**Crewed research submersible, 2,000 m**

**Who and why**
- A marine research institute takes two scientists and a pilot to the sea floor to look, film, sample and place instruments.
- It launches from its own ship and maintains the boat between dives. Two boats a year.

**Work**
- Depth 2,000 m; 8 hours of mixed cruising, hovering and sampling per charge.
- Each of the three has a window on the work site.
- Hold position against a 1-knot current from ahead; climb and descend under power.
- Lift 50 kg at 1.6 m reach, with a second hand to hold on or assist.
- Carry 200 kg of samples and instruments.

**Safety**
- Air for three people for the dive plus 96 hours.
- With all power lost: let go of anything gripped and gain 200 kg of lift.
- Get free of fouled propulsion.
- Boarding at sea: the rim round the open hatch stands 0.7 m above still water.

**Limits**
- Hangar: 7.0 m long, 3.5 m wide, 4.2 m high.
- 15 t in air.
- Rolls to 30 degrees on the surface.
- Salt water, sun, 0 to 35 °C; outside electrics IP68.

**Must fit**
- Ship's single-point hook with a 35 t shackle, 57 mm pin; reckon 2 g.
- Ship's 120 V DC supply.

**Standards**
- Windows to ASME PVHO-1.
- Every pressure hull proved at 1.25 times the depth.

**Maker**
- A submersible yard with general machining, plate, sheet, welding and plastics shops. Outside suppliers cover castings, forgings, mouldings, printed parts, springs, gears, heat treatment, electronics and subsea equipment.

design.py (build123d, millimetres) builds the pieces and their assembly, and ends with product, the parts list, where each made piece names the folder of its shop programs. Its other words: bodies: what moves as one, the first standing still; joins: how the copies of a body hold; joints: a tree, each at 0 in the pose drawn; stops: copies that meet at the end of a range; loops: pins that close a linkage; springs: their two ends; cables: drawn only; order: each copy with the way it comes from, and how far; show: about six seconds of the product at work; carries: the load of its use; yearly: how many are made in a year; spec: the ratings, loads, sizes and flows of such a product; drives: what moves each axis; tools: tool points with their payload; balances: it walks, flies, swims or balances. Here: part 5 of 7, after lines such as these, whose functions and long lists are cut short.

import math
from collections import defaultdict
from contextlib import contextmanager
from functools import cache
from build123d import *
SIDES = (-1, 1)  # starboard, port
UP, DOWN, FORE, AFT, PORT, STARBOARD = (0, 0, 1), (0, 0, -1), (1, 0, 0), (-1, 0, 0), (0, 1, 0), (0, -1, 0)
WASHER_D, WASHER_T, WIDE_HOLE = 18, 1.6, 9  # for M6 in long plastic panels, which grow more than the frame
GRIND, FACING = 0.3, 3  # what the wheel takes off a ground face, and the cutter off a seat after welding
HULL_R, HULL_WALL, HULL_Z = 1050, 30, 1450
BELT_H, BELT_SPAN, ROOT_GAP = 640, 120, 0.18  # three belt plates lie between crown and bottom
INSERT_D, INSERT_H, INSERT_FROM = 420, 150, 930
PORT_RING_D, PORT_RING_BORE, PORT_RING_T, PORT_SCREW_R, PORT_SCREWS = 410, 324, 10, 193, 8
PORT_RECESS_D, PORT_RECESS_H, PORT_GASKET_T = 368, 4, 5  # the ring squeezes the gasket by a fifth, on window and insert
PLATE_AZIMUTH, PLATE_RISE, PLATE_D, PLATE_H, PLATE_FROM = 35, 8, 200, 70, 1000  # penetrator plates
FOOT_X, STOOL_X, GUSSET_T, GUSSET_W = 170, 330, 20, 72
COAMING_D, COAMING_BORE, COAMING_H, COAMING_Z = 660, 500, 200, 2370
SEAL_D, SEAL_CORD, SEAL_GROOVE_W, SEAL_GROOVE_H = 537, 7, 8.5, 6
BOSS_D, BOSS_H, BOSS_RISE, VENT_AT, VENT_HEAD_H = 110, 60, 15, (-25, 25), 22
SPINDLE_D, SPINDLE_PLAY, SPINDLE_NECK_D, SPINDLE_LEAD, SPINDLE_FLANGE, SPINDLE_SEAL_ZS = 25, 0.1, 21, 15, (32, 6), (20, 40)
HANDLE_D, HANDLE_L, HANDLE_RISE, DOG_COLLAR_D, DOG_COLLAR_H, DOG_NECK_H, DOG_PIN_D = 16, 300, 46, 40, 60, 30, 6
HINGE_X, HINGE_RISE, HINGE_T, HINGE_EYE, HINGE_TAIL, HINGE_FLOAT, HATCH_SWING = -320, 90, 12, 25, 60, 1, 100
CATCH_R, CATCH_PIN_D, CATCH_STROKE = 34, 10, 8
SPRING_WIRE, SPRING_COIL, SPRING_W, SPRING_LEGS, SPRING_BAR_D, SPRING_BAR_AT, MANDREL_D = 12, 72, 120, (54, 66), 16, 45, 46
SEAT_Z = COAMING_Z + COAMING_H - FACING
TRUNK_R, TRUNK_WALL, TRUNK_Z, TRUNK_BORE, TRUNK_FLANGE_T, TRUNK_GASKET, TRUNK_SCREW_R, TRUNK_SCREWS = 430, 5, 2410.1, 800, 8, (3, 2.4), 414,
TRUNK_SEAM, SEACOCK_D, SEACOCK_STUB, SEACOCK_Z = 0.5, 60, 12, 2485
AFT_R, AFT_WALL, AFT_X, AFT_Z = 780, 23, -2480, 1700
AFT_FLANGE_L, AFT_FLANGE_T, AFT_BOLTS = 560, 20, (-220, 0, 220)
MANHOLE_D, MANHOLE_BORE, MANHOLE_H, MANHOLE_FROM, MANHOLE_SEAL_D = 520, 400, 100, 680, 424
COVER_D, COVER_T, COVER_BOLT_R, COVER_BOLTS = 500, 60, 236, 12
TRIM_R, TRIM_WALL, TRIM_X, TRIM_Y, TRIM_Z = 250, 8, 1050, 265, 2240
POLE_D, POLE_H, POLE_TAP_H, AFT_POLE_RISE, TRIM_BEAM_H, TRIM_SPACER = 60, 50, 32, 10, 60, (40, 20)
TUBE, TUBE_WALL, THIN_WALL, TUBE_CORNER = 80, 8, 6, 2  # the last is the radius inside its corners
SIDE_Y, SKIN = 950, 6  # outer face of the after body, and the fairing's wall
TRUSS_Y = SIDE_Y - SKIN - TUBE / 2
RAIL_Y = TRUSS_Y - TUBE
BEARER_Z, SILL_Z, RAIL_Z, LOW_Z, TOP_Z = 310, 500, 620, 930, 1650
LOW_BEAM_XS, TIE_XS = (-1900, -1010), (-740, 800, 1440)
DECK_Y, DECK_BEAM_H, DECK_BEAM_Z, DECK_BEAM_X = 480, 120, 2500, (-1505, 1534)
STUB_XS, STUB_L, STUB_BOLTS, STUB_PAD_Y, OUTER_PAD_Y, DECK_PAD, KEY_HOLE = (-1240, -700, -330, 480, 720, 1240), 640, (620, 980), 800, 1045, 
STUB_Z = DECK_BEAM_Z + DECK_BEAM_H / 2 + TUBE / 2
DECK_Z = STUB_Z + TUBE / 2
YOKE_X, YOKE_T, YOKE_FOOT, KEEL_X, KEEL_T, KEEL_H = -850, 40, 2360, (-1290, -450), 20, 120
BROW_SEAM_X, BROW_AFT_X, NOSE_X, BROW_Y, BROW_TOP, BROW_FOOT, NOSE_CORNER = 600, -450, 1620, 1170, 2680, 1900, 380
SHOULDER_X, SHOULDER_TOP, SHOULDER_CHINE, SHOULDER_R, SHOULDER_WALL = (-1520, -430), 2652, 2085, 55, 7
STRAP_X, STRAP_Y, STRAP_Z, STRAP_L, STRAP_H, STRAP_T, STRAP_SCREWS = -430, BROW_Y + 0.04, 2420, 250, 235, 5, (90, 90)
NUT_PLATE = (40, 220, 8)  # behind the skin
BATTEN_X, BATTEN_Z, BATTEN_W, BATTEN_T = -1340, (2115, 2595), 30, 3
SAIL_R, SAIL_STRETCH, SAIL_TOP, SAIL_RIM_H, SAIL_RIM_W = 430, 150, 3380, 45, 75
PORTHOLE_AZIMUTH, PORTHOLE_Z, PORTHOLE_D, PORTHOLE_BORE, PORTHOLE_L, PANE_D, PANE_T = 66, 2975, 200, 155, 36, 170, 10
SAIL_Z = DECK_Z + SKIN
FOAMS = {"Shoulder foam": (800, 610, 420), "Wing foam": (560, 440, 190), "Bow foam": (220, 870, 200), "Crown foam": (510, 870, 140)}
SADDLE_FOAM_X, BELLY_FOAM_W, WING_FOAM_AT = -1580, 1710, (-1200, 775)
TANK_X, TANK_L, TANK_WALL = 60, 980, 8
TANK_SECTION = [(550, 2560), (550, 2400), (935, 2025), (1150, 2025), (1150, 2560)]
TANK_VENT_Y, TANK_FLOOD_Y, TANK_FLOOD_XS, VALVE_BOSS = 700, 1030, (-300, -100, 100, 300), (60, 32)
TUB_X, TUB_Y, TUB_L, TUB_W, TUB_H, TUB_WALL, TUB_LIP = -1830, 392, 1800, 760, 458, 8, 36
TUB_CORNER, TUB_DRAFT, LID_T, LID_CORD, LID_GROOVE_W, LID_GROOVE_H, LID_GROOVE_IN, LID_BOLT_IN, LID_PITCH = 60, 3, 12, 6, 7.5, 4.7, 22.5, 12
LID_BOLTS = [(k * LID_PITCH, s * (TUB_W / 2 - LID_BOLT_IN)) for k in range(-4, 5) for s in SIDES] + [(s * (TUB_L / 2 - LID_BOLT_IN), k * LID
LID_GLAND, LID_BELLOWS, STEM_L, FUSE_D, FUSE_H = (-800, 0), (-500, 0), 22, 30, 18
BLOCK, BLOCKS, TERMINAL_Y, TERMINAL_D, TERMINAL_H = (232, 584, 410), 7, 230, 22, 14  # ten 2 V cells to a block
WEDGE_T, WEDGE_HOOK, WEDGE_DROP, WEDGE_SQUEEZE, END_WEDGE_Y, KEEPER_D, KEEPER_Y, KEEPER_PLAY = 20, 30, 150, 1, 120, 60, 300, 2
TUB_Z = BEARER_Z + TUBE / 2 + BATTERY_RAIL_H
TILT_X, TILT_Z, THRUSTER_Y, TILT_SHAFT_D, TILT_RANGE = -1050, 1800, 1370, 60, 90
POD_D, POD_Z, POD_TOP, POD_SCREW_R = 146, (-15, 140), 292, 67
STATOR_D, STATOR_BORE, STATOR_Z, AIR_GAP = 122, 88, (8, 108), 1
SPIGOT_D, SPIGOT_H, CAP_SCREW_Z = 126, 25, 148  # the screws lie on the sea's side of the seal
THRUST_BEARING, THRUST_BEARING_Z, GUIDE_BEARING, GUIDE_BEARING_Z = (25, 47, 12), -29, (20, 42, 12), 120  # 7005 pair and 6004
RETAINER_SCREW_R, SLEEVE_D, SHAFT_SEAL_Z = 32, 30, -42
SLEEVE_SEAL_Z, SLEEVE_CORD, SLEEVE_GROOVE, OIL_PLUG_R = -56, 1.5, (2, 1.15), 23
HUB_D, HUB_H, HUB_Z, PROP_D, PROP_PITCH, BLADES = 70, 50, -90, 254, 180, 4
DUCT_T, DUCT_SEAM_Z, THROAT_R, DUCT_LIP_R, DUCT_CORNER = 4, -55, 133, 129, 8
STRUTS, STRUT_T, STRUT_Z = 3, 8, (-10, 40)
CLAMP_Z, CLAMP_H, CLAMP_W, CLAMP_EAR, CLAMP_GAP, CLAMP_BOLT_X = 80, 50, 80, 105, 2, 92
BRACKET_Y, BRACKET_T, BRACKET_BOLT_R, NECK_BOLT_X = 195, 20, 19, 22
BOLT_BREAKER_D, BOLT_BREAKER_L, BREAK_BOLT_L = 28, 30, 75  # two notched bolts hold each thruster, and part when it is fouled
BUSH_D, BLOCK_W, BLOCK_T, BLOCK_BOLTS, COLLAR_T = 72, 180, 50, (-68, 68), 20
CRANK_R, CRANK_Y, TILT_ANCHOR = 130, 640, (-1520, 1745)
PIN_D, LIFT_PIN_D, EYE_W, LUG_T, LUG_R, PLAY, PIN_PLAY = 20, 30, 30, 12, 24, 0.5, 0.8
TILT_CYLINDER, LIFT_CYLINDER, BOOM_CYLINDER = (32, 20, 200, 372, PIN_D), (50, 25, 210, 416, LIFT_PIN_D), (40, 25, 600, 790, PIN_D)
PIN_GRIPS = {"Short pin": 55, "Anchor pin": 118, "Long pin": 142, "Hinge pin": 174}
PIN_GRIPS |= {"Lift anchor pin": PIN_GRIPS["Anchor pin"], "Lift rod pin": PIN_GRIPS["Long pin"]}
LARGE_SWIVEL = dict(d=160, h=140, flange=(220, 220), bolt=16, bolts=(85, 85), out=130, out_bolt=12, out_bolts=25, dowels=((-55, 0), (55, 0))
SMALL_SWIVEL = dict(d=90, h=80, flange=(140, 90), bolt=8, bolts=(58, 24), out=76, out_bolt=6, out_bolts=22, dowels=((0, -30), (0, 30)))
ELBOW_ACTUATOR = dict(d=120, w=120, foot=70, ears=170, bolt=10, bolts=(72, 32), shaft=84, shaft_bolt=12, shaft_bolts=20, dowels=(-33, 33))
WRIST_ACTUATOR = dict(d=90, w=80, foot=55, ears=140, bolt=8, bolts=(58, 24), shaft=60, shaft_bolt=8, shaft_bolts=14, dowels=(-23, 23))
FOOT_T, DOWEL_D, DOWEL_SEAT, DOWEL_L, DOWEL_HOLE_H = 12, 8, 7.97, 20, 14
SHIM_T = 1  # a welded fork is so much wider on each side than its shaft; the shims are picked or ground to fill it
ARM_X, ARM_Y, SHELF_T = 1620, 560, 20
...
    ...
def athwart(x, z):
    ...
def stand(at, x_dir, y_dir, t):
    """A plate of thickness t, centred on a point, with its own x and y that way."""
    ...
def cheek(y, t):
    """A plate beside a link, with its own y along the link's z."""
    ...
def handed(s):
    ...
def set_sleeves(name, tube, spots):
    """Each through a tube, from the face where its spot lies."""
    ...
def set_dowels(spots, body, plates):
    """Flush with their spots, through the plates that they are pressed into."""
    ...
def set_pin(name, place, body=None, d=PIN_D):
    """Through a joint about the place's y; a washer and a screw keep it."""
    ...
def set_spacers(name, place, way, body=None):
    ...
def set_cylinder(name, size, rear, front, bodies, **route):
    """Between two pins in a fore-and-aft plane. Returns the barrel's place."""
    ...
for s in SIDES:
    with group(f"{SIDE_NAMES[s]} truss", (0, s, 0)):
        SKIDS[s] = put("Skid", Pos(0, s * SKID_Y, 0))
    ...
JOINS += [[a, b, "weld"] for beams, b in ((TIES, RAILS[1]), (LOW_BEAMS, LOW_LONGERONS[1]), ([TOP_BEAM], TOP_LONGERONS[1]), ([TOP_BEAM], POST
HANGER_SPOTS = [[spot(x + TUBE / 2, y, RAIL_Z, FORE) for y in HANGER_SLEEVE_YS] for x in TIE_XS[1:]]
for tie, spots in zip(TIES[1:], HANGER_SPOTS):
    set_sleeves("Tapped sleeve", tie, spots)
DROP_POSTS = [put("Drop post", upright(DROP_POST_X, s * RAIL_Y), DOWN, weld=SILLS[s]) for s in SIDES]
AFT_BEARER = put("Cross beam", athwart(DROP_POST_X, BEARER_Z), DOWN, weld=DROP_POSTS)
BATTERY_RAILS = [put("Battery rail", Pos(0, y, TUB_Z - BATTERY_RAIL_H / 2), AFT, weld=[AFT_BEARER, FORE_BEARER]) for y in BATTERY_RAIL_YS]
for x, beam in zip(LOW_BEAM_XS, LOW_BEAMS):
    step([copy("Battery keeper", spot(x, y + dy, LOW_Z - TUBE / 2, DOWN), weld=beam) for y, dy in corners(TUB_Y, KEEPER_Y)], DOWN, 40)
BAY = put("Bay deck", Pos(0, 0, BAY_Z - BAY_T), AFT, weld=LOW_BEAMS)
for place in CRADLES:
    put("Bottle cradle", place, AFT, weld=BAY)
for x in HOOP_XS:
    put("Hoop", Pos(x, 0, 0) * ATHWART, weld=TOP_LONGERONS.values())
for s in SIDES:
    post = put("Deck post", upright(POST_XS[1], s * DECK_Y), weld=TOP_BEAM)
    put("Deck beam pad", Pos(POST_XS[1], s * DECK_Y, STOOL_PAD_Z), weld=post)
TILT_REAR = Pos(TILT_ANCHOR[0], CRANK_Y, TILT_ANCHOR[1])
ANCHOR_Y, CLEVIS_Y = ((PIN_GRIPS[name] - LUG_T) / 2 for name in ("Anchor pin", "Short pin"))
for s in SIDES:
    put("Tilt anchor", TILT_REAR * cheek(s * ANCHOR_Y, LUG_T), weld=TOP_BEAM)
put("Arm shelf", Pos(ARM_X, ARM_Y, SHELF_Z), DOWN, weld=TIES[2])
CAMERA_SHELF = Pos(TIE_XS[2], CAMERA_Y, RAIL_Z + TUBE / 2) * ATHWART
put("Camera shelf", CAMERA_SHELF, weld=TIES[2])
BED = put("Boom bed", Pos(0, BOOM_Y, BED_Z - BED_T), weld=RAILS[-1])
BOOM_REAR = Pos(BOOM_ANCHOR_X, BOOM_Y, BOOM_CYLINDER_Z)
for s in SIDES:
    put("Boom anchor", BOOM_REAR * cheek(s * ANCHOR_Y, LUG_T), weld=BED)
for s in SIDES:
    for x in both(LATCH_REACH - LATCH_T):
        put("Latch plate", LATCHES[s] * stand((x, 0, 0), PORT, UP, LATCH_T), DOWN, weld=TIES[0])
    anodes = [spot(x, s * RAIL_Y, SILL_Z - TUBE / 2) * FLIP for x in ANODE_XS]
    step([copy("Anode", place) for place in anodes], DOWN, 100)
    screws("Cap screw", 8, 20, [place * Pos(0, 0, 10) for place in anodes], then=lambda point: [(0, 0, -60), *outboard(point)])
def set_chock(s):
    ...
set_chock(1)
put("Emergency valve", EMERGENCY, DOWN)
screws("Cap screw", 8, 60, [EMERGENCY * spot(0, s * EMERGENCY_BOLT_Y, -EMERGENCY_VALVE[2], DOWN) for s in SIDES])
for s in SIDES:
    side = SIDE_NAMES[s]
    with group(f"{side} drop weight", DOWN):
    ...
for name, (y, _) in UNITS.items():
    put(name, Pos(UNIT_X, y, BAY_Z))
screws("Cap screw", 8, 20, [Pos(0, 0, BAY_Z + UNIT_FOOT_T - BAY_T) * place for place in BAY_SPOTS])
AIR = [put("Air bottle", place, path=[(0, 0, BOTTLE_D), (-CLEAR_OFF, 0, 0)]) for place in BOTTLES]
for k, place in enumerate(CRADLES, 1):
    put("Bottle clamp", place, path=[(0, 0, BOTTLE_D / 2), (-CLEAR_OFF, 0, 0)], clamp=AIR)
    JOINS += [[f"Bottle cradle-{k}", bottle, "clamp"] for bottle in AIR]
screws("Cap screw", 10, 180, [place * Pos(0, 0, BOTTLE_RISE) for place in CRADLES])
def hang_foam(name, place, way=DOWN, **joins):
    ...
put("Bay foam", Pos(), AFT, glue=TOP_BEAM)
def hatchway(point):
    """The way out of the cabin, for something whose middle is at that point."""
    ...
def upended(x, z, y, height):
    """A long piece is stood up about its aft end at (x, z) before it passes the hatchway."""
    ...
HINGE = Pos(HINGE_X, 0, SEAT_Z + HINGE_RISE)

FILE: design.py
with group("crew sphere"):
    bottom = put("Hull bottom", HULL)
    FLOOR_POSTS = [Rot(0, 0, a) * Pos(FLOOR_POST_R, 0, HULL_Z - FLOOR_POST_DROP) for a in (45, 135, 225, 315)]
    for place in FLOOR_POSTS:
        put("Floor post", place, weld=bottom)
    bow = put("Bow belt plate", HULL, weld=bottom)
    belt = {s: put("Side belt plate", HULL * Rot(0, 0, s * BELT_SPAN), (*polar(1, s * BELT_SPAN), 0), weld=[bottom, bow]) for s in SIDES}
    JOINS.append([*belt.values(), "weld"])
    crown = put("Hull crown", HULL, weld=[bow, *belt.values()])
    coaming = put("Hatch coaming", Pos(0, 0, COAMING_Z), weld=crown)
    for place in PORTS:
        put("Viewport insert", HULL * place, heading(place), weld=bow)
    for place in PLATES:
        put("Penetrator plate", HULL * place, heading(place), weld=bow)
    hull_feet = {(x, y): put("Hull foot", HULL * Rot(0, 0, math.degrees(math.atan2(y, x))), DOWN, weld=bottom) for x, y in corners(FOOT_X, RAIL_Y)}
    stools = {(x, y): put("Deck stool", HULL * Rot(0, 0, math.degrees(math.atan2(y, x))), weld=crown) for x, y in corners(STOOL_X, DECK_Y)}
    for s in SIDES:
        for place, _ in FLARE_POSTS[s]:
            put("Flare post", place, heading(place), weld=belt[s])
        put("Dog lug", Pos(0, 0, DOG_LUG_Z) * handed(s), weld=coaming)
    lugs = [put("Hinge lug", HINGE * cheek(s * (PIN_GRIPS["Hinge pin"] - HINGE_T) / 2, HINGE_T), weld=coaming) for s in SIDES]
    put("Hinge stop", HINGE, AFT, weld=lugs)
    trunk = put("Trunk wall", TRUNK_PLACE, weld=crown)

    # Here the sphere is quenched and tempered, and its seats are ground. Pads, seacock and flange follow in a jig, on mild steel only
    for (x, y), foot in hull_feet.items():
        put("Bolting pad", Pos(x, y, FOOT_PAD_Z), DOWN, weld=foot)
    for (x, y), stool in stools.items():
        put("Deck beam pad", Pos(x, y, STOOL_PAD_Z), weld=stool)
    put("Seacock", Pos(leg(TRUNK_R - TRUNK_WALL, SEACOCK_D / 2 + 5), 0, SEACOCK_Z) * ONTO_X, path=[(-SEACOCK_STUB - PLAY, 0, 0), (0, 0, CLEAR_OFF)], weld=trunk)
    put("Trunk flange", Pos(0, 0, TRUNK_TOP - TRUNK_FLANGE_T), weld=trunk)

    for place in PORTS:
        face = HULL * place * Pos(0, 0, INSERT_H)
        put("Viewport", face * Pos(0, 0, -PORT_RECESS_H) * FLIP, heading(place))
        put("Viewport gasket", face * Pos(0, 0, -(PORT_RECESS_H + PORT_GASKET_T) / 2), heading(place))
        put("Viewport ring", face, heading(place))
        screws("Button screw", 8, 25, [face * Pos(0, 0, PORT_RING_T) * hole for hole in PORT_SCREW_SPOTS])
    for place in PLATES:
        step([copy("Penetrator", HULL * place * hole) for hole in PENETRATOR_SPOTS], heading(place))
    for name, place in zip(("Depth sensor", "Hydraulic penetrator"), PLATES):
        put(name, HULL * place * Pos(0, 0, PLATE_H), heading(place))
    HULL_VALVE = HULL * PLATES[1] * FLIP
    put("Hull valve", HULL_VALVE, path=[heading(HULL_VALVE) * PLATE_FROM, (0, 0, CLEAR_OFF)])

    for place in FLOOR_POSTS:
        put("Rubber mount", place * Pos(0, 0, FLOOR_POST_H), path=[(0, 0, 100), *hatchway(place.position)])
    for s in SIDES:
        turn = {"at": [0, -JOIST_L / 2, FLOOR_Z - FLOOR_T], "axis": FORE, "angle": 90}
        put("Floor joist", athwart(s * FLOOR_POST_XY, FLOOR_Z - FLOOR_T - JOIST / 2), turn=turn, path=hatchway(Vector(s * FLOOR_POST_XY, -JOIST_L / 2)))
    UNDER_FLOOR = Pos(0, 0, FLOOR_Z - FLOOR_T)
    for s in SIDES:
        put("Side floor board", UNDER_FLOOR if s > 0 else Pos(0, 0, FLOOR_Z) * FLIP, **upended(-leg(FLOOR_D / 2, FLOOR_STRIP / 2), FLOOR_Z - FLOOR_T, s * FLOOR_STRIP, -FLOOR_T))
    with group("middle floor", **upended(-FLOOR_D / 2, FLOOR_Z - FLOOR_T, 0, -FLOOR_T)):
        board = put("Middle floor board", UNDER_FLOOR)
        for x in HAND_PUMP_HX:
            put("Pump rail", PUMP_PLACE * Pos(x, 0, -PUMP_RAIL[2]), weld=board)
    screws("Button screw", 8, 55, [spot(x, y, FLOOR_Z) for x, y in corners(FLOOR_POST_XY, FLOOR_POST_XY)], then=hatchway, spare=2 * PUMP_RAIL[2])
    fasten("Panel screw M6x12", [spot(x, y, FLOOR_Z) for x, y in corners(FLOOR_POST_XY, JOIST_SCREW_Y)], then=hatchway, spare=2 * PUMP_RAIL[2])

    def overhead(point):
        return [(0, 0, HULL_Z - point.Z), *hatchway(point)]

    with group("console", path=[(0, 0, 20), *hatchway(Vector(CONSOLE_X + CONSOLE_TOP / 2, 0))]):
        console = put("Console", CONSOLE_PLACE)
        for s in SIDES:
            put("Console rib", CONSOLE_PLACE * cheek(s * (CONSOLE_W - SHEET_T) / 2, SHEET_T), (0, s, 0), weld=console)
        for place in BOARD_PLACES:
            holes = [CONSOLE_PLACE * place * Pos(x, y) for x, y in corners(*BOARD_HOLES)]
            step([copy("Standoff", hole * Pos(0, 0, -STANDOFF_H)) for hole in holes], FORE)
            put("Valve driver board", CONSOLE_PLACE * place, FORE)
            screws("Cap screw", 3, 6, [hole * Pos(0, 0, BOARD[2]) for hole in holes])
        put("Stop button", CONSOLE_PLACE * STOP_SPOT)
        put("Stop button nut", CONSOLE_PLACE * STOP_SPOT * Pos(0, 0, -SHEET_T) * FLIP, DOWN, travel=100)
        for place in (*BREAKER_SPOTS, CHANGEOVER_SPOT):
            put("Changeover switch" if place is CHANGEOVER_SPOT else "Circuit breaker", CONSOLE_PLACE * place, DOWN, travel=100)
            put("Circuit breaker nut", CONSOLE_PLACE * place)
    fasten("Panel screw M6x10", [CONSOLE_PLACE * spot(x, y, SHEET_T) for x, y in CONSOLE_SCREWS], then=hatchway, spare=2 * PUMP_RAIL[2])
    cover = CONSOLE_PLACE * CONSOLE_COVER_PLACE
    put("Console cover", cover, path=hatchway(cover.position + (CONSOLE_COVER[2] / 2, 0, 0)))
    screws("Cap screw", 3, 6, [cover * Pos(x, y, SHEET_T) for x, y in CONSOLE_COVER_SCREWS], then=hatchway)
    for s in SIDES:
        scrubber = Pos(SCRUBBER_AT[0], s * SCRUBBER_AT[1], FLOOR_Z)
        put("Scrubber", scrubber, path=[(0, 0, 20), (-SCRUBBER_AT[0], 0, 0), *hatchway(Vector(0, s * SCRUBBER_AT[1]))])
        fasten("Panel screw M6x10", [scrubber * spot(0, y, SHEET_T) for y in both(2 * SCRUBBER_BOLT_Y)], then=lambda point: [(-point.X, 0, 0), *hatchway(Vector(0, point.Y))])
    for k, s in enumerate(SIDES, 1):
        pads = [put("Bottle pad", Pos(x, s * BENCH_Y, FLOOR_Z), path=[(0, 0, 20), *hatchway(Vector(x, s * BENCH_Y))], glue=f"Side floor board-{k}") for x in both(BENCH_L - 3 * SPARE_PAD[0])]
        bottle = spot(-SPARE_L / 2, s * BENCH_Y, FLOOR_Z + SPARE_Z, FORE)
        put("Reserve oxygen bottle", bottle, rests=pads, **upended(-SPARE_L / 2, FLOOR_Z + SPARE_Z + SPARE_D / 2, s * BENCH_Y, SPARE_D))
        with group(f"{SIDE_NAMES[s]} bench", **upended(-BENCH_L / 2 - LIP, FLOOR_Z + BENCH_H + CUSHION[2], s * BENCH_Y, BENCH_H + CUSHION[2])):
            bench = put("Bench", Pos(0, s * BENCH_Y, FLOOR_Z))
            for x in both(CUSHION[0] + 6):
                put("Cushion", Pos(x, s * BENCH_Y, FLOOR_Z + BENCH_H), glue=bench)
        fasten("Panel screw M6x10", [spot(x, s * BENCH_Y + y, FLOOR_Z + BENCH_T) for x, y in BENCH_SCREWS], then=overhead)
    put("Oxygen rack", RACK_PLACE, path=[(0, 0, 20), *hatchway(RACK_PLACE.position)])
    fasten("Panel screw M6x10", [RACK_PLACE * spot(x, y, SHEET_T) for x, y in RACK_SCREWS], then=lambda point: [(0, 0, RACK_H), *hatchway(point)])
    for y in OXYGEN_YS:
        put("Oxygen bottle", Pos(RACK_X, y, FLOOR_Z), path=[(0, 0, RACK_H + 10), (-RACK_X, 0, 0), *hatchway(Vector(0, y))], rests="Middle floor board-1")
    for name, x, y in (("Reserve battery", RESERVE_X, RESERVE_BOLT_Y), ("Control box", CONTROL_X, CONTROL_BOLT_Y)):
        put(name, Pos(x, 0, FLOOR_Z), path=[(0, 0, 250), *hatchway(Vector(x, 0))])
        fasten("Panel screw M6x10", [spot(x, s * y, FLOOR_Z + SHEET_T) for s in SIDES], then=overhead)
    step([copy("Hand pump body", PUMP_PLACE), copy("Hand pump lever", PUMP_PLACE, "pump lever")], path=[(0, 0, 20), (-PUMP_AT[0], 0, 0), (0, 0, CLEAR_OFF)])
    feet = [PUMP_PLACE * spot(x, y, PUMP_FOOT_T) for x in HAND_PUMP_HX for y in both(HAND_PUMP_HY)]
    screws("Hexagon bolt", 8, 16, feet, then=lambda point: [(12, 0, 0), *overhead(point)] if point.X > PUMP_AT[0] else overhead(point), spare=1)

    put("Hatch seal", Pos(0, 0, SEAT_Z - SEAL_GROOVE_H / 2), press=coaming)
    with group("hatch spring", path=[(60, 0, 25), (0, 0, CLEAR_OFF)]):
        put("Hatch spring", HINGE, body="hatch")
        put("Spring mandrel", HINGE * spot(0, PLAY - HINGE_ARM_GAP / 2, 0, PORT), PORT)
    with group("dog", turn={"at": [0, 0, 0], "axis": UP, "angle": 90}):
        spindle = put("Dog spindle", Pos(), body="dog")
        put("Dog bar", Pos(0, 0, DOG_Z), DOWN, "dog")
        put("Handwheel", Pos(0, 0, WHEEL_Z), DOWN, "dog")
        put("Dog pin", spot(0, -DOG_COLLAR_D / 2, DOG_PIN_ZS[0], PORT), PORT, "dog", travel=50, press=spindle)
    with group("hatch"):
        seat = put("Hatch ring", Pos(0, 0, SEAT_Z), body="hatch")
        dome = put("Hatch dome", Pos(0, 0, DOME_Z) * FLIP, body="hatch", weld=seat)
        hub = put("Hatch boss", Pos(0, 0, BOSS_Z), body="hatch", weld=dome)
        put("Dog post", Pos(DOG_POST_AT, -DOG_POST_AT, BOSS_Z) * FLIP, DOWN, "hatch", weld=hub)
        arms = [put("Hinge arm", HINGE * cheek(s * (HINGE_ARM_GAP + HINGE_T) / 2, HINGE_T), AFT, "hatch", weld=seat) for s in SIDES]
        put("Spring bar", HINGE * SPRING_LINE * spot(SPRING_BAR_AT, -HINGE_ARM_GAP / 2, (SPRING_WIRE + SPRING_BAR_D) / 2, PORT), body="hatch", weld=arms)
        for z, way in zip(SPINDLE_SEAL_ZS, (DOWN, UP)):
            put("Spindle seal", Pos(0, 0, BOSS_Z + z), way, "hatch")
        put("Cabin vent", Pos(*VENT_AT, BOSS_TOP), body="hatch")
    collar = put("Dog collar", Pos(0, 0, BOSS_TOP), body="dog")
    put("Dog pin", spot(0, -DOG_COLLAR_D / 2, DOG_PIN_ZS[1], PORT), STARBOARD, "dog", press=spindle)
    put("Dog handle", spot(0, -HANDLE_L / 2, BOSS_TOP + HANDLE_RISE, PORT), PORT, "dog", press=collar)
    set_pin("Hinge pin", HINGE)
    CATCH = HINGE * spot(0, -PIN_GRIPS["Hinge pin"] / 2, -CATCH_R, STARBOARD)
    step([copy("Catch body", CATCH), copy("Catch pin", CATCH, "catch pin")], path=[(0, -30, 0), (0, 0, CLEAR_OFF)])
screws("Hexagon bolt", 16, 100, [spot(x, s * RAIL_Y, RAIL_Z - TUBE / 2, DOWN) for x in RAIL_SLEEVE_XS for s in SIDES], then=outboard)

# 4. Tilt gear
TILT = Pos(TILT_X, 0, TILT_Z)
CRANK = TILT * Pos(0, CRANK_Y, 0) * Rot(0, TILT_RANGE / 2, 0)
TILT_FRONT = CRANK * Pos(CRANK_R, 0, 0)
with group("tilt shaft"):
    shaft = put("Tilt shaft", TILT * cheek(0, 0), body="thrusters")
    for s in SIDES:
        put("Tilt crank", CRANK * cheek(s * CLEVIS_Y, LUG_T), PORT, "thrusters", weld=shaft)
    for s in SIDES:
        seat = TILT * spot(0, s * (TRUSS_Y - BLOCK_T / 2), 0, (0, s, 0))
        collar = seat * Pos(0, 0, -BUSH_FLANGE_T - 0.3) * FLIP
        put("Shaft collar", collar, (0, s, 0), "thrusters")
        screws("Set screw", 8, 16, [collar * spot(TILT_SHAFT_D / 2 + 16, 0, COLLAR_T / 2, FORE)], "thrusters")
        with group(f"{SIDE_NAMES[s]} bush block", (0, s, 0)):
            housing_block = put("Bush block", TILT * cheek(s * TRUSS_Y, BLOCK_T))
            put("Tilt bush", seat, (0, -s, 0), press=housing_block)
screws("Hexagon bolt", 16, 100, [spot(TILT_X + x, s * TRUSS_Y, TOP_Z - TUBE / 2, DOWN) for x in BLOCK_BOLTS for s in SIDES], then=outboard, spare=190)
TILT_BARREL = set_cylinder("Tilt", TILT_CYLINDER, TILT_REAR.position, TILT_FRONT.position, ("tilt barrel", "tilt rod"), path=[(-220, 0, 20), (0, 0, 250), (220, 0, 0), (0, 0, CLEAR_OFF)])
set_spacers("Anchor spacer", TILT_REAR, UP)
set_pin("Anchor pin", TILT_REAR)
set_pin("Short pin", TILT_FRONT, "thrusters")


# 5. The aft sphere and the battery boxes slide in from astern
def halves_of(names, centre, r, wall, gap=0):
    """The first opens along the centre's z."""
    first = put(names[0], centre * Pos(0, 0, wall - r - gap / 2))
    return first, put(names[1], centre * FLIP * Pos(0, 0, wall - r - gap / 2), heading(centre), weld=first)


def set_boss(name, centre, reach, half):
    """In the pole under the centre. Returns the place of its mouth."""
    put(name, centre * Pos(0, 0, -reach), heading(centre, DOWN), weld=half)
    return centre * Pos(0, 0, -reach) * FLIP


with group("aft sphere", AFT):
    centre = Pos(AFT_X, 0, AFT_Z) * Rot(0, -90, 0)
    halves = halves_of(("Aft half sphere", "Manhole half sphere"), centre, AFT_R, AFT_WALL, ROOT_GAP)
    AFT_MOUTH = set_boss("Pole boss", centre, AFT_R + AFT_POLE_RISE, halves[0]) * Rot(0, 0, -90)
    put("Manhole ring", centre * Pos(0, 0, MANHOLE_FROM), AFT, weld=halves[1])
    flanges = [put("Aft flange", Pos(AFT_X, 0, AFT_FLANGE_Z) * handed(s), (0, s, 0), weld=halves) for s in SIDES]
    seat = centre * Pos(0, 0, MANHOLE_FROM + MANHOLE_H - FACING)
    put("Manhole seal", seat * Pos(0, 0, -SEAL_GROOVE_H / 2), AFT)
    put("Manhole cover", seat, AFT)
    screws("Hexagon bolt", 12, 80, [seat * Pos(0, 0, COVER_T - GRIND) * hole for hole in COVER_SPOTS])
    put("Stop valve", AFT_MOUTH, FORE)
    put("Saddle foam", Pos(), glue=flanges)
    put("Belly foam", Pos(), DOWN, glue=flanges)
screws("Hexagon bolt", 16, 100, [spot(AFT_X + x, s * TRUSS_Y, TOP_Z - TUBE / 2, DOWN) for x in AFT_BOLTS for s in SIDES], then=outboard, spare=140)
LIDS = {s: Pos(TUB_X, s * TUB_Y, TUB_Z + TUB_H) for s in SIDES}
CELLS = {s: [Pos(TUB_X + (k - BLOCKS // 2) * BLOCK[0], s * TUB_Y, TUB_Z + TUB_WALL) for k in range(BLOCKS)] for s in SIDES}
for s in SIDES:
    with group(f"{SIDE_NAMES[s]} battery", AFT):
        tub = put("Battery tub", Pos(TUB_X, s * TUB_Y, TUB_Z + TUB_H) * FLIP, rests=BATTERY_RAILS[1 + s : 3 + s])
        for place in CELLS[s]:
            cell = put("Battery block", place, rests=tub)
            top = place * Pos(0, 0, BLOCK[2] - TERMINAL_H)
            rims = [((0, k * BLOCK[1] / 2, 0), (0, k, 0)) for k in SIDES]
            rims += [((k * BLOCK[0] / 2, y, 0), (k, 0, 0)) for k, end in zip(SIDES, CELLS[s][:: BLOCKS - 1]) if place is end for y in both(2 * END_WEDGE_Y)]
            step([copy("Cell wedge", top * stand(at, way, UP, WEDGE_T), glue=cell) for at, way in rims])
        step([copy("Battery fuse", place * TERMINAL_TAPS[1]) for place in (CELLS[s][0], CELLS[s][-1])])
        with group(f"{SIDE_NAMES[s]} battery lid"):
            put("Battery lid", LIDS[s])
            put("Battery gasket", LIDS[s] * Pos(0, 0, LID_GROOVE_H / 2), DOWN)
            stems = [LIDS[s] * spot(*at, LID_T) for at in (LID_GLAND, LID_BELLOWS)]
            for name, lock, stem in zip(("Battery outlet", "Oil compensator"), ("Outlet nut", "Thin nut M16"), stems):
                put(name, stem)
                nuts(lock, [stem], LID_T)
        holes = [LIDS[s] * spot(x, y, LID_T) for x, y in LID_BOLTS]
        fasten("Panel screw M6x30", holes)
        nuts("Washer nut M6", holes, LID_T + TUB_WALL)
set_chock(-1)

# 6. The deck frame comes down with its foam, soft tanks and trim spheres
SIDE_FOAMS, VENTS, TRIM_MOUTHS = {}, {}, {}
with group("deck frame"):
    beams = [put("Deck beam", Pos(0, -DECK_Y, DECK_BEAM_Z))]
    yoke = put("Lift yoke", stand((YOKE_X, 0, 0), PORT, UP, YOKE_T), PORT, weld=beams[0])
    beams.append(put("Deck beam", Pos(0, DECK_Y, DECK_BEAM_Z), PORT, weld=yoke))
    put("Lift eye", stand((YOKE_X, 0, 0), FORE, UP, YOKE_T), weld=yoke)
    for s, beam in zip(SIDES, beams):
        put("Deck beam keel", stand((0, s * DECK_Y, DECK_BEAM_FOOT), FORE, UP, KEEL_T), (0, s, 0), weld=[beam, yoke])
    bow_beam = put("Bow beam", athwart(DECK_BEAM_X[1] + TUBE / 2, DECK_BEAM_Z), FORE, weld=beams)
    trim_beam = put("Trim beam", athwart(TRIM_X, STUB_Z + (TRIM_BEAM_H - TUBE) / 2), weld=beams)
    for s, beam in zip(SIDES, beams):
        set_sleeves("Deck sleeve", beam, [spot(x, s * DECK_Y, UNDER_STUB) for x in DECK_SLEEVE_XS])
        put("Trim spacer", Pos(TRIM_X, s * TRIM_Y, TRIM_HANGER_Z[0]), weld=trim_beam)
    set_sleeves("Tapped sleeve", bow_beam, [place * Pos(0, 0, -SKIN) for place in NOSE_BOLTS])
    outriggers = {(x, s): put("Outrigger", Pos(x, 0, STUB_Z) * Rot(0, 0, 90 * s), weld=beam) for x in STUB_XS for s, beam in zip(SIDES, beams)}
    deck_tie = put("Deck tie", athwart(STUB_XS[0], STUB_Z), weld=[outriggers[STUB_XS[0], s] for s in SIDES])
    for s in SIDES:
        for x, y in (*BROW_SCREWS, (STUB_XS[4], STUB_PAD_Y)):
            put("Brow pad" if x < BROW_SEAM_X else "Nose pad", Pos(x, s * y, DECK_Z), weld=outriggers[x, s])
    for s in SIDES:
        x, y = SHOULDER_FOAM_AT
        SIDE_FOAMS[s] = hang_foam("Shoulder foam", Pos(x, s * y, UNDER_STUB) * handed(s))
        put("Wing foam", Pos(WING_FOAM_AT[0], s * WING_FOAM_AT[1], UNDER_STUB - FOAMS["Shoulder foam"][2]), DOWN, glue=SIDE_FOAMS[s])
        hang_foam(f"{SIDE_NAMES[s].capitalize()} nose foam", Pos())
        tank = Pos(TANK_X, 0, 0) * handed(s)
        shell = put("Soft tank", tank, DOWN, glue=[outriggers[x, s] for x in STUB_XS[2:4]])
        VENTS[s] = tank * Pos(0, TANK_VENT_Y, TANK_SECTION[0][1] + VALVE_BOSS[1])
        put("Valve boss", VENTS[s] * Pos(0, 0, -VALVE_BOSS[1]), glue=shell)
        put("Vent valve", VENTS[s])
        with group(f"{SIDE_NAMES[s]} trim sphere", DOWN):
            centre = Pos(TRIM_X, s * TRIM_Y, TRIM_Z) * ATHWART
            lower, upper = halves_of(["Trim half sphere"] * 2, centre, TRIM_R, TRIM_WALL)
            set_boss("Blind boss", centre * FLIP, TRIM_R + POLE_H / 2, upper)
            TRIM_MOUTHS[s] = set_boss("Pole boss", centre, TRIM_R + POLE_H / 2, lower) * Rot(0, 0, -90)
            put("Stop valve", TRIM_MOUTHS[s], DOWN)
        screws("Hexagon bolt", 16, 130, [spot(TRIM_X, s * TRIM_Y, TRIM_HANGER_Z[1])])
    hang_foam("Mid foam", Pos(), glue=deck_tie)
    put("Chin foam", Pos(), DOWN, glue=beams)
    put("Crown foam", Pos(TRIM_X - (TUBE + FOAMS["Crown foam"][0]) / 2, 0, DECK_Z), glue=trim_beam)
    put("Bow foam", Pos(DECK_BEAM_X[1] - FOAMS["Bow foam"][0] / 2, 0, DECK_Z), glue=bow_beam)
screws("Hexagon bolt", 20, 150, [spot(x, s * DECK_Y, UNDER_STUB) for x in DECK_SLEEVE_XS for s in SIDES])

# 7. Fairing, deck and sail
put("Mid vault", ATHWART, AFT)
put("Aft vault", ATHWART, AFT)
put("Tail cap", Pos(), AFT)
put("Tail skirt", Pos(), AFT)
fasten("Panel screw M6x16", MID_VAULT_SPOTS + AFT_VAULT_SPOTS + TAIL_CAP_SPOTS + SKIRT_SPOTS)

for s in SIDES:
    out, side = (0, s, 0), SIDE_NAMES[s].capitalize()
    put("Side panel", cheek(s * (SIDE_Y - SKIN / 2), SKIN), out)
    put(f"{side} flare", Pos(), out)
    fasten("Panel screw M6x16", side_spots(PANEL_SCREWS + FLARE_SCREWS, (s,)) + [screw for _, screw in FLARE_POSTS[s]])
    backs = [stand((STRAP_X + x, s * (BROW_Y - wall - NUT_PLATE[2] / 2), STRAP_Z), FORE, UP, NUT_PLATE[2]) for x, wall in zip(both(2 * STRAP_SCREWS[0]), (SHOULDER_WALL, SKIN))]
    with group(f"{SIDE_NAMES[s]} shoulder", out):
        shoulder = put(f"{side} shoulder", Pos(), glue=SIDE_FOAMS[s])
        put("Nut plate", backs[0], (0, -s, 0), glue=shoulder)
    with group(f"{SIDE_NAMES[s]} brow", out):
        sheet = put(f"{side} brow", Pos(BROW_X, 0, 0) * Rot(0, 0, 90 * s))
        put("Brow end", stand((BROW_AFT_X + SKIN / 2, 0, 0), out, UP, SKIN), AFT, glue=sheet)
        put("Nut plate", backs[1], (0, -s, 0), glue=sheet)
    fasten("Panel screw M6x16", [spot(x, s * y, BROW_TOP) for x, y in BROW_SCREWS])
    put("Shoulder strap", stand((STRAP_X, s * (STRAP_Y + STRAP_T / 2), STRAP_Z), FORE, UP, STRAP_T), out)
    fasten("Panel screw M6x20", [spot(STRAP_X + x, s * (STRAP_Y + STRAP_T), STRAP_Z + z, out) for x, z in corners(*STRAP_SCREWS)])
    put("Shoulder batten", stand((BATTEN_X, s * (BROW_Y + BATTEN_T / 2), sum(BATTEN_Z) / 2), FORE, UP, BATTEN_T), out, glue=shoulder)
put("Nose", Pos(), FORE)
fasten("Panel screw M6x16", [nose_spot(STUB_XS[4], s * STUB_PAD_Y) for s in SIDES])
DECK = Pos(0, 0, SAIL_Z)
put("Trunk gasket", Pos(0, 0, (TRUNK_TOP + DECK_Z - TRUNK_GASKET[0]) / 2))
with group("deck and sail"):
    deck = put("Deck", DECK)
    foot = put("Sail foot", DECK)
    holes = [DECK * spot(x, y, SKIN) for x, y in SAIL_SCREWS + TELEPHONE_SCREWS]
    put("Telephone transducer", DECK * Pos(TELEPHONE_X, 0, 0))
    fasten("Panel screw M6x20", holes)
    nuts("Washer nut M6", holes, 2 * SKIN)
    wall = put("Sail wall", SAIL_PLACE, glue=[foot, deck])
    with group("sail rim"):
        RIM = Pos(0, 0, SAIL_TOP - SAIL_RIM_H)
        put("Sail rim", RIM, glue=wall)
        put("Whip aerial", RIM * Pos(*WHIP_AT, SAIL_RIM_H))
        nuts("Nut M8", [RIM * Pos(*WHIP_AT, SAIL_RIM_H)], SKIN)
    for s in SIDES:
        place = round_sail(s * PORTHOLE_AZIMUTH, PORTHOLE_Z, SAIL_R - 22) * ONTO_X
        frame = put("Porthole ring", place, heading(place), glue=wall)
        put("Porthole pane", place * Pos(0, 0, PORTHOLE_L - PANE_T - 8), heading(place), glue=frame)
    SADDLES = {"Beacon saddle": (BEACON_SADDLES, BEACON_D), "Aerial saddle": (AERIAL_SADDLES, AERIAL_D), "Sonar saddle": (SONAR_SADDLES_AT, SONAR_D)}
    for name, (places, _) in SADDLES.items():
        step([copy(name, place) for place in places], heading(places[0], FORE))
    fasten("Panel screw M6x20", [place * Pos(0, 0, SAIL_R - leg(SAIL_R, WASHER_D / 2)) for place in SADDLE_SCREWS], then=through_sail)
    step([copy("Beacon", Pos(BEACON_AT)), copy("Beacon head", Pos(BEACON_AT) * Pos(0, 0, BEACON_H))])
    put("Radio beacon", round_sail(AERIAL_AZIMUTH, AERIAL_Z[0], AERIAL_R))
    for name, z in zip(("Scanning sonar", "Strobe"), SONAR_ZS):
        put(name, round_sail(0, z, SONAR_R))
    screws("Set screw", 6, 12, [place * spot(d / 2 + 12, 0, SADDLE_T / 2, FORE) for places, d in SADDLES.values() for place in places])
    for s in SIDES:
        put("Sonar cheek", cheek(s * (CHEEK_Y + CHEEK_T / 2), CHEEK_T), (0, s, 0))
        fasten("Panel screw M6x12", [spot(SONAR_R, s * (CHEEK_Y + CHEEK_T), z, (0, s, 0)) for z in CHEEK_SCREW_ZS])
fasten("Panel screw M6x16", [DECK * spot(x, y, 0) for x, y in DECK_SCREWS])
fasten("Panel screw M6x20", [DECK * hole for hole in TRUNK_SPOTS], then=lambda point: [(0, 0, 100), *through_sail(point)])

# 8. Thrusters. A pod's own +y looks inboard.
PODS = {s: TILT * Pos(0, s * THRUSTER_Y, 0) * handed(-s) for s in SIDES}
for s in SIDES:
    side, pod, out = SIDE_NAMES[s], PODS[s], (0, s, 0)
    rotor = f"{side} propeller"
    put("Tilt bracket", pod * cheek(BRACKET_Y + BRACKET_T / 2, BRACKET_T), out, "thrusters")
    screws("Cap screw", 10, 40, [pod * spot(x, BRACKET_Y, z, STARBOARD) for x, z in BRACKET_BOLTS], "thrusters")
    with group(f"{side} thruster", out):
        case = put("Motor housing", pod, body="thrusters")
        struts = [put("Duct strut", pod * Rot(0, 0, 360 * k / STRUTS - 90), DOWN, "thrusters", weld=case) for k in range(STRUTS)]
        bell = put("Duct bell", pod * Pos(0, 0, BELL_Z), DOWN, "thrusters", weld=struts)
        put("Duct exit", pod * Pos(0, 0, DUCT_SEAM_Z - duct_lip(make_duct_exit())) * FLIP, DOWN, "thrusters", weld=bell)
        put("Stator", pod * Pos(0, 0, STATOR_Z[0]), DOWN, "thrusters", glue=case)
        with group(f"{side} rotor", DOWN):
            cap = put("Bearing cap", pod, body="thrusters")
            put("Shaft seal", pod * Pos(0, 0, SHAFT_SEAL_Z), DOWN, "thrusters", press=cap)
            inners = []
            for k in range(2):
                place = pod * Pos(0, 0, THRUST_BEARING_Z + k * THRUST_BEARING[2])
                inners += step([copy("Thrust bearing inner", place, rotor), copy("Thrust bearing outer", place, "thrusters")])[:1]
            put("Bearing retainer", pod * Pos(0, 0, TAIL_CAP_TOP), body="thrusters")
            screws("Cap screw", 4, 12, [pod * hole * Pos(0, 0, RETAINER_T) for hole in RETAINER_SPOTS], "thrusters")
            put("Pod seal", pod * Pos(0, 0, POD_SEAL_Z), body="thrusters")
            shaft = put("Propeller shaft", pod, body=rotor, press=inners)
            put("Rotor", pod * Pos(0, 0, STATOR_Z[0]), body=rotor, glue=shaft)
            place = pod * Pos(0, 0, GUIDE_BEARING_Z)
            step([copy("Guide bearing inner", place, rotor, press=shaft), copy("Guide bearing outer", place, "thrusters", press=case)])  # the housing is warmed to take it
            put("Sleeve seal", pod * Pos(0, 0, SLEEVE_SEAL_Z), DOWN, rotor)
            put("Seal sleeve", pod * Pos(0, 0, HUB_Z + HUB_H / 2), DOWN, rotor)
            put("Propeller key", pod, heading(pod, FORE), rotor)
        screws("Cap screw", 5, 25, [pod * hole * Pos(0, 0, TAIL_CAP_T) for hole in POD_SCREW_SPOTS], "thrusters")
        put("Left propeller" if s > 0 else "Right propeller", pod * Pos(0, 0, HUB_Z), DOWN, rotor)
        spinner = pod * Pos(0, 0, HUB_Z - HUB_H / 2) * FLIP
        put("Spinner", spinner, DOWN, rotor)
        screws("Cap screw", 10, 35, [spinner * Pos(0, 0, SPINNER_WEB)], rotor)
        put("Cap seal", pod * Pos(0, 0, CAP_SEAL_Z), body="thrusters")
        with group(f"{side} nose cap"):
            nose_cap = put("Nose cap", pod, body="thrusters")
            put("Oil bladder", pod * Pos(0, 0, POD_Z[1] + SPIGOT_H + 2), DOWN, "thrusters", glue=nose_cap)
            put("Power connector", pod * Pos(0, 0, POD_TOP), body="thrusters")
            fasten("Oil plug", [pod * hole for hole in OIL_PLUG_SPOTS], "thrusters")
        screws("Cap screw", 5, 20, [pod * hole for hole in CAP_SCREW_SPOTS], "thrusters")
        put("Thruster clamp", pod * Pos(0, 0, CLAMP_Z), (0, -s, 0), "thrusters")
        put("Thruster clamp cap", pod * Pos(0, 0, CLAMP_Z) * ABOUT_FACE, out, "thrusters")
        screws("Cap screw", 8, 35, [pod * spot(x, -20, CLAMP_Z + CLAMP_H / 2, STARBOARD) for x in both(2 * CLAMP_BOLT_X)], "thrusters")
    seats = [pod * spot(x, BRACKET_Y + BRACKET_T, CLAMP_Z + CLAMP_H / 2, PORT) for x in both(2 * NECK_BOLT_X)]
    step([copy("Bolt breaker", seat, "thrusters") for seat in seats], (0, -s, 0), 40)
    step([copy("Break bolt", seat * Pos(0, 0, BOLT_BREAKER_L), "thrusters") for seat in seats], (0, -s, 0), BREAK_BOLT_L + 8)


# 9. Light frame
def set_lamp(name, place, grip=LIGHT_WALL):
    """On a wall of that thickness, with a screw from its far side."""
    size, glass = (LAMP, "Lamp lens") if name == "Lamp" else (CAMERA, "Still camera port")
    step([copy(name, place), copy(glass, place * spot(size[1] - LAMP_BACK - GLASS_T, 0, LAMP_RISE, FORE))], heading(place), 100)
    screws("Cap screw", 8, 25, [place * spot(0, 0, -grip, DOWN)], then=lambda point: [heading(place, DOWN) * TUBE])
    LAMPS.append(place)


LAMPS, LIGHT_X = [], NOSE_X + TUBE / 2
with group("light frame", FORE):
    uprights = [put("Light upright", upright(LIGHT_X, -LIGHT_Y))]
    bars = [put("Light bar", athwart(LIGHT_X, z) * (Pos() if k else FLIP), PORT, weld=uprights[0]) for k, z in enumerate(LIGHT_BAR_ZS)]
    uprights.append(put("Light upright", Pos(0, 2 * LIGHT_Y, 0) * upright(LIGHT_X, -LIGHT_Y), PORT, weld=bars))
    booms = [Pos(NOSE_X, s * LIGHT_Y, LIGHT_BAR_ZS[0]) * Rot(0, 0, 180 - s * LIGHT_BOOM_ANGLE) for s in SIDES]
    for s, post, arm in zip(SIDES, uprights, booms):
        put(f"{SIDE_NAMES[s].capitalize()} light boom", arm, AFT, weld=post)
    for s, arm in zip(SIDES, booms):
        for x in LIGHT_BOOM_LAMPS[s > 0 :]:
            set_lamp("Lamp", Pos((arm * Pos(x, 0, -TUBE / 2)).position) * FLIP)
        set_lamp("Lamp", Pos(LIGHT_X, s * LIGHT_BAR_YS[-1], LIGHT_BAR_ZS[1] - TUBE / 2) * FLIP)
        set_lamp("Still camera", Pos(LIGHT_X, s * LIGHT_BAR_YS[-1], LIGHT_BAR_ZS[2] - TUBE / 2) * FLIP)
    set_lamp("Still camera", Pos(LIGHT_X, 0, LIGHT_BAR_ZS[0] + TUBE / 2))
screws("Cap screw", 12, 30, [place * Pos(0, 0, LIGHT_WALL) for place in NOSE_BOLTS], then=ahead)


# 10. Arms and camera head. A link's place has x along it and y along its joint.
def fork(place, body, way, weld=()):
    """A base and two cheeks whose holes lie on the place's y, with the base toward -x."""
    base = put("Fork base", place * Pos(-FORK_L - MOUNT_T, 0, 0) * ONTO_X, way, body, weld=weld)
    for s in SIDES:
        put("Fork cheek", place * cheek(s * ((WRIST_ACTUATOR["w"] + FORK_T) / 2 + SHIM_T), FORK_T), heading(place, FORE), body, weld=base)
    return base


def nearest(name, place):
    """Of the last two copies of that name."""
    count = len(PLACES[name])
    return f"{name}-{min((count - 1, count), key=lambda k: (PLACES[name][k - 1].position - place.position).length)}"


def shaft_screws(place, size, t, length, body, plate="Fork cheek"):
    """Shims, then dowels and screws through the two plates of that name that were put last."""
    b, face = size["shaft_bolts"], size["w"] / 2 + SHIM_T + t
    shims = [copy("Wrist shim" if size is WRIST_ACTUATOR else "Elbow shim", place * cheek(s * (size["w"] + SHIM_T) / 2, SHIM_T), body) for s in SIDES]
    step(shims, heading(place, DOWN), size["d"])
    if plate:
        spots = [place * spot(x, s * face, 0, (0, s, 0)) for s in SIDES for x in size["dowels"]]
        set_dowels(spots, body, [nearest(plate, hole) for hole in spots])
    screws("Cap screw", size["shaft_bolt"], length, [place * spot(x, s * face, z, (0, s, 0)) for s in SIDES for x, z in corners(b, b)], body)


def foot_screws(place, size, length, body):
    screws("Cap screw", size["bolt"], length, [place * spot(size["foot"] - FOOT_T, y, z, AFT) for z, y in corners(*size["bolts"])], body)


def flange_screws(place, size, length, body=None):
    screws("Cap screw", size["bolt"], length, [place * spot(x, y, FOOT_T) for x, y in corners(*size["bolts"])], body)


def wrist(name, place, bend, inner, middle, outer):
    """Two actuators foot to foot, the second square to the first and bent so far. Returns the second's place."""
    way, second = heading(place, FORE), place * Pos(WRIST, 0, 0) * Rot(90, 0, 0)
    bent = second * Rot(0, bend, 0)
    with group(name, way):
        put("Wrist plate", place * Pos(WRIST_ACTUATOR["foot"], 0, 0) * ONTO_X, body=middle)
        step([copy("Wrist actuator", place, middle), copy("Wrist shaft", place, inner)], -way)
        foot_screws(place, WRIST_ACTUATOR, 25, middle)
        step([copy("Wrist actuator", second * Rot(0, 180, 0), middle), copy("Wrist shaft", bent, outer)], way)
        foot_screws(second * Rot(0, 180, 0), WRIST_ACTUATOR, 25, middle)
    shaft_screws(place, WRIST_ACTUATOR, FORK_T, 25, inner)
    return bent


def hand(name, place, body):
    """Roll motor and jaw, from a fork base; the place's z runs out to the fingertips. Returns the jaw body's place."""
    way, palm, jaw = heading(place), f"{name} hand", place * Pos(0, 0, SMALL_SWIVEL["h"] + JAW_CASE_H)
    step([copy("Roll motor", place, body), copy("Roll output", place, palm)], way)
    flange_screws(place, SMALL_SWIVEL, 20, body)
    case, rod = step([copy("Jaw cylinder", jaw, palm), copy("Jaw rod", jaw, f"{name} jaw rod")], way)
    set_dowels([jaw * spot(x, y, JAW_FLANGE_T - JAW_CASE_H) for x, y in SMALL_SWIVEL["dowels"]], palm, [case, case])
    screws("Cap screw", 6, 20, [jaw * spot(x, y, JAW_FLANGE_T - JAW_CASE_H) for x, y in JAW_BOLTS], palm)
    put("Jaw body", jaw, way, palm)
    screws("Cap screw", 8, 25, [jaw * Pos(0, 0, JAW_BASE_T) * hole for hole in JAW_CYLINDER_TAPS], palm)
    for s, which in zip(SIDES, ("first", "second")):
        half, finger_body = jaw * handed(s), f"{name} {which} finger"
        pivot = half * Pos(FINGER_PIVOT[1], 0, FINGER_PIVOT[0])
        with group(finger_body, heading(half, FORE)):
            finger = put("Finger", pivot * cheek((JAW_TANG + FINGER_T) / 2 + PLAY, FINGER_T), body=finger_body)
            put("Jaw pad", pivot * stand((FINGER_GRIP - JAW_PAD[2] / 2, 0, FINGER_L - JAW_PAD[0] / 2), UP, PORT, JAW_PAD[2]), heading(half, AFT), finger_body, weld=finger)
        put("Finger spacer", pivot * spot(0, JAW_TANG / 2 + PLAY / 2, 0, STARBOARD), heading(half, FORE), palm, travel=50)
        put("Finger pin", pivot * spot(0, -30, 0, PORT), heading(half, PORT), palm, travel=80)
    put("Jaw pin", jaw * spot(0, -16, JAW_PIN_Z, PORT), heading(jaw, PORT), f"{name} jaw rod", travel=80, press=rod)
    screws("Set screw", 5, 16, [jaw * hole * Pos(0, 0, 1) for hole in PIN_LOCKS], palm)
    fasten("Jaw plug", [jaw * spot(0, s * JAW_CASE / 2, JAW_PIN_Z, (0, s, 0)) for s in SIDES], palm)
    return jaw


PAN = CAMERA_SHELF * Pos(0, 0, MOUNT_T)
HEAD = Pos(PAN.position) * Pos(0, 0, SMALL_SWIVEL["h"] + MOUNT_T + FORK_L) * Rot(0, -90, 0)
with group("camera head", FORE):
    step([copy("Pan actuator", PAN), copy("Pan output", PAN, "camera fork")])
    with group("camera fork"):
        fork(HEAD, "camera fork", UP)
    screws("Cap screw", 6, 25, [HEAD * spot(-FORK_L, y, z, FORE) for y, z in JAW_BOLTS], "camera fork")
    with group("camera"):
        step([copy("Camera tilt actuator", HEAD, "camera"), copy("Camera tilt shaft", HEAD, "camera fork")])
        VIDEO = Pos(HEAD.position) * Pos(0, 0, WRIST_ACTUATOR["foot"])
        step([copy("Video camera", VIDEO, "camera"), copy("Video camera port", VIDEO * spot(CAMERA[1] / 2 - GLASS_T, 0, LAMP_RISE, FORE), "camera")])
        foot_screws(HEAD, WRIST_ACTUATOR, 25, "camera")
    shaft_screws(HEAD, WRIST_ACTUATOR, FORK_T, 25, "camera fork", None)  # friction carries its 40 N m
flange_screws(PAN, SMALL_SWIVEL, 20)

SWING = Pos(ARM_X, ARM_Y, SHELF_Z + SHELF_T)
SHOULDER = SWING * Pos(SHOULDER_OFFSET, 0, LARGE_SWIVEL["h"] + SHOULDER_RISE)
UPPER = SHOULDER * Rot(0, -ARM_RAISED, 0)
ELBOW = UPPER * Pos(UPPER_ARM, 0, 0)
LOWER = ELBOW * Rot(0, ELBOW_FOLDED, 0)
PITCH_AXIS = LOWER * Pos(FOREARM, 0, 0)
LIFT_REAR, LIFT_FRONT = SHOULDER * Pos(LIFT_ANCHOR[0], 0, LIFT_ANCHOR[1]), UPPER * Pos(LIFT_LUG[0], 0, LIFT_LUG[1])
step([copy("Swing actuator", SWING), copy("Swing output", SWING, "turret")], FORE)
screws("Hexagon bolt", 16, 30, [SWING * spot(x, y, FOOT_T) for x, y in corners(*LARGE_SWIVEL["bolts"])], then=lambda point: [(0, 0, LARGE_SWIVEL["h"]), *ahead(point)])
with group("turret", FORE):
    plate = put("Turret plate", SWING * Pos(0, 0, LARGE_SWIVEL["h"]), body="turret")
    for s in SIDES:
        wall = put("Turret cheek", SHOULDER * cheek(s * ANCHOR_Y, LUG_T), body="turret", weld=plate)
        put("Shoulder bush", SHOULDER * spot(0, s * (ANCHOR_Y + LUG_T / 2), 0, (0, s, 0)), (0, s, 0), "turret", press=wall)
set_dowels([SWING * spot(x, y, LARGE_SWIVEL["h"] + DOWEL_L / 2) for x, y in LARGE_SWIVEL["dowels"]], "turret", [plate, plate])
screws("Cap screw", 12, 35, [SWING * spot(x, y, LARGE_SWIVEL["h"] + TURRET_T) for x, y in corners(*[LARGE_SWIVEL["out_bolts"]] * 2)], "turret")
with group("upper arm", heading(UPPER, FORE)):
    web = put("Upper arm web", UPPER * Pos(0, 0, ARM_BACK - ARM_PLATE_T), body="upper arm")
    for s in SIDES:
        put("Upper arm plate", UPPER * cheek(s * ((ELBOW_ACTUATOR["w"] + ARM_PLATE_T) / 2 + SHIM_T), ARM_PLATE_T), (0, s, 0), "upper arm", weld=web)
set_pin("Long pin", UPPER, "upper arm")
LIFT_BARREL = set_cylinder("Lift", LIFT_CYLINDER, LIFT_REAR.position, LIFT_FRONT.position, ("lift barrel", "lift rod"), way=FORE)
set_spacers("Lift spacer", LIFT_REAR, FORE, "turret")
set_pin("Lift anchor pin", LIFT_REAR, "turret", LIFT_PIN_D)
set_spacers("Rod spacer", LIFT_FRONT, FORE, "upper arm")
set_pin("Lift rod pin", LIFT_FRONT, "upper arm", LIFT_PIN_D)
with group("forearm", FORE):
    flange = put("Forearm flange", LOWER * Pos(ELBOW_ACTUATOR["foot"], 0, 0) * ONTO_X, body="forearm")
    tube = put("Forearm tube", LOWER, heading(LOWER, FORE), "forearm", weld=flange)
    fork(PITCH_AXIS, "forearm", heading(LOWER, FORE), weld=tube)
    step([copy("Elbow actuator", LOWER, "forearm"), copy("Elbow shaft", ELBOW, "upper arm")], heading(LOWER, AFT))
    foot_screws(LOWER, ELBOW_ACTUATOR, 25, "forearm")
    YAW_AXIS = wrist("port wrist", PITCH_AXIS, -WRIST_TURNED, "forearm", "wrist", "hand fork")
    with group("hand fork", heading(YAW_AXIS, FORE)):
        fork(YAW_AXIS * Rot(0, 180, 0), "hand fork", UP)
    shaft_screws(YAW_AXIS, WRIST_ACTUATOR, FORK_T, 25, "hand fork")
    PORT_JAW = hand("port", YAW_AXIS * Pos(FORK_L + MOUNT_T, 0, 0) * ONTO_X, "hand fork")
shaft_screws(ELBOW, ELBOW_ACTUATOR, ARM_PLATE_T, 30, "upper arm", "Upper arm plate")

BOOM_LINE = Pos(0, BOOM_Y, BOOM_Z)
BOOM_FRONT = Pos(BOOM_PIN_X, BOOM_Y, BOOM_CYLINDER_Z)
BOOM_SWING_AXIS = BOOM_LINE * Pos(BOOM_X[1] + MOUNT_T + FORK_L, 0, 0) * Rot(-90, 0, 0)
for x in GUIDE_XS:
    put("Boom guide", stand((x, BOOM_Y, BOOM_Z), PORT, UP, GUIDE_T), STARBOARD)
    holes = [spot(x, BOOM_Y + y, BED_Z + GUIDE_H) for y in GUIDE_BOLTS]
    fasten("Washer M10", holes)
    screws("Cap screw", 10, 180, [place * Pos(0, 0, 2) for place in holes])
with group("starboard arm", FORE):
    boom = put("Boom", BOOM_LINE, body="boom")
    for s in SIDES:
        put("Boom lug", BOOM_FRONT * cheek(s * CLEVIS_Y, LUG_T), body="boom", weld=boom)
    fork(BOOM_SWING_AXIS, "boom", FORE, weld=boom)
    BOOM_LIFT_AXIS = wrist("boom wrist", BOOM_SWING_AXIS, 0, "boom", "boom wrist", "boom link")
    LINK = BOOM_LIFT_AXIS * Pos(FORK_L + MOUNT_T, 0, 0)
    with group("boom link", FORE):
        base = fork(BOOM_LIFT_AXIS * Rot(0, 180, 0), "boom link", UP)
        tube = put("Boom link", LINK, FORE, "boom link", weld=base)
        put("Fork base", LINK * Pos(BOOM_LINK, 0, 0) * ONTO_X, FORE, "boom link", weld=tube)
    shaft_screws(BOOM_LIFT_AXIS, WRIST_ACTUATOR, FORK_T, 25, "boom link")
    STARBOARD_JAW = hand("starboard", LINK * Pos(BOOM_LINK + MOUNT_T, 0, 0) * ONTO_X, "boom link")
BOOM_BARREL = set_cylinder("Boom", BOOM_CYLINDER, BOOM_REAR.position, BOOM_FRONT.position, (None, "boom"), path=[(0, 0, 60), (0, -CLEAR_OFF, 0)])
set_spacers("Anchor spacer", BOOM_REAR, UP)
set_pin("Anchor pin", BOOM_REAR * ABOUT_FACE)
set_pin("Short pin", BOOM_FRONT * ABOUT_FACE, "boom")

# 11. Sample tray
BASKET = stand((sum(BASKET_X) / 2, BASKET_Y, TRAY_Z + BASKET_H / 2), FORE, UP, 0)

with group("sample tray", path=[(10, 0, 0), (0, 0, -CLEAR_OFF)]):
    floor = put("Tray floor", Pos(0, 0, TRAY_Z - TRAY_T))
    runners = {}
    for s in SIDES:
        with group(f"{SIDE_NAMES[s]} runner", DOWN):
            runners[s] = put(f"{SIDE_NAMES[s].capitalize()} runner", Pos(0, s * RUNNER_Y, 0), weld=floor)
            for name, x, way in (("Aft tray hanger", TIE_XS[1], AFT), ("Fore tray hanger", TIE_XS[2], FORE)):
                put(name, stand((x + (TUBE + HANGER_T) / 2, 0, 0), (0, s, 0), UP, HANGER_T), way, weld=runners[s])
    half = put("Basket half", BASKET, weld=floor)
    put("Basket half", BASKET * Rot(0, 180, 0), weld=[floor, half])
    put("Lamp stand", Pos(*TRAY_LAMP[:2], TRAY_Z), weld=floor)
    put("Canister plate", Pos(CANISTER) * cheek(-CANISTER_FACE - CANISTER_PLATE[1] / 2, CANISTER_PLATE[1]), weld=floor)
    places = [Pos(x, 0, TRAY_Z) * strut_place(*HOLSTER_ENDS, y) for x, y in HOLSTERS]
    holsters = [put("Holster", place, STARBOARD, weld=floor) for place in places]
    for s in SIDES:
        put("Runner cap", spot(RUNNER_ENDS[s], s * RUNNER_Y, RUNNER_LINE[-1][1], FORE), FORE, glue=runners[s])
    put("Marker lid", BASKET * MARKER_SPOT, FORE)
    screws("Button screw", 8, 16, [BASKET * MARKER_SPOT * Pos(0, 0, 4)])
    nuts("Nut M8", [BASKET * MARKER_SPOT], BASKET_T)
    set_lamp("Lamp", Pos(TRAY_LAMP) * Pos(0, 0, -LAMP_RISE), STAND_T)
    put("Sample canister", Pos(CANISTER))
    screws("Button screw", 8, 16, [Pos(CANISTER) * hole * Pos(0, 0, CANISTER_PLATE[1]) for hole in CANISTER_TAPS])
    for place, holster in zip(places, holsters):
        put("Push core", place * spot(HOLSTER_L, 0, 0, FORE), heading(place, FORE), travel=210, rests=holster)
screws("Hexagon bolt", 12, 30, [place * Pos(0, 0, HANGER_T) for spots in HANGER_SPOTS for place in spots], then=lambda point: [(0, 0, -TUBE - 30), *outboard(point)] if point.X > TIE_XS[2] else [(0, 0, -CLEAR_OFF)])


# Supply rails
#   120 V, 200 A: two batteries of 60 cells, each with its 125 A fuse and its 200 A outlet and isolator, through the power box's contactors and fuses to its
#     two thruster controllers (80 A each), its starters for the hydraulic power unit (30 A) and the ballast pump (20 A), and two lamp circuits (5 A each).
#   24 V A, 25 A: first converter, through a penetrator and breaker 1, to driver boards 1 to 4. Their 32 outputs switch the manifold's 13 double valves
#     (tilt, seven functions of the port arm, five of the starboard one), its two single ones (the releases) and the ballast pump's four.
#     Each converter has a 20 V block and a fuse of its own.
#   24 V B, 25 A: second converter, through a penetrator and breaker 2, to the changeover switch.
#   24 V reserve, 20 A: the cabin's battery, through breaker 3, to the switch's other side. Its 100 Ah run both scrubbers for 120 hours and leave 20 for the rest.
#   Essential bus, from the switch: both scrubbers; board 5, which switches the two coils of each vent and blow valve and the three stop valves; and the
#     control box. That feeds and reads cameras, pan and tilt, sonar, telephone, VHF and the resolvers and transducers of the joints, runs the boards and
#     the power box over RS-485, and fires the bolt breakers (12.5 A a thruster, one after the other) through a penetrator of their own.
#   Each cable holds both leads of its circuit, and no rail is bonded to the hull.
#   Both stop buttons lie in the loop of the contactors' coils: thrusters and pumps stop, and the lock valves hold every joint.
CABLES = []
BLACK, OLIVE, HOSE, PIPE = "black rubber", "#66702a plastic", "#1d1f22 plastic", "stainless steel"
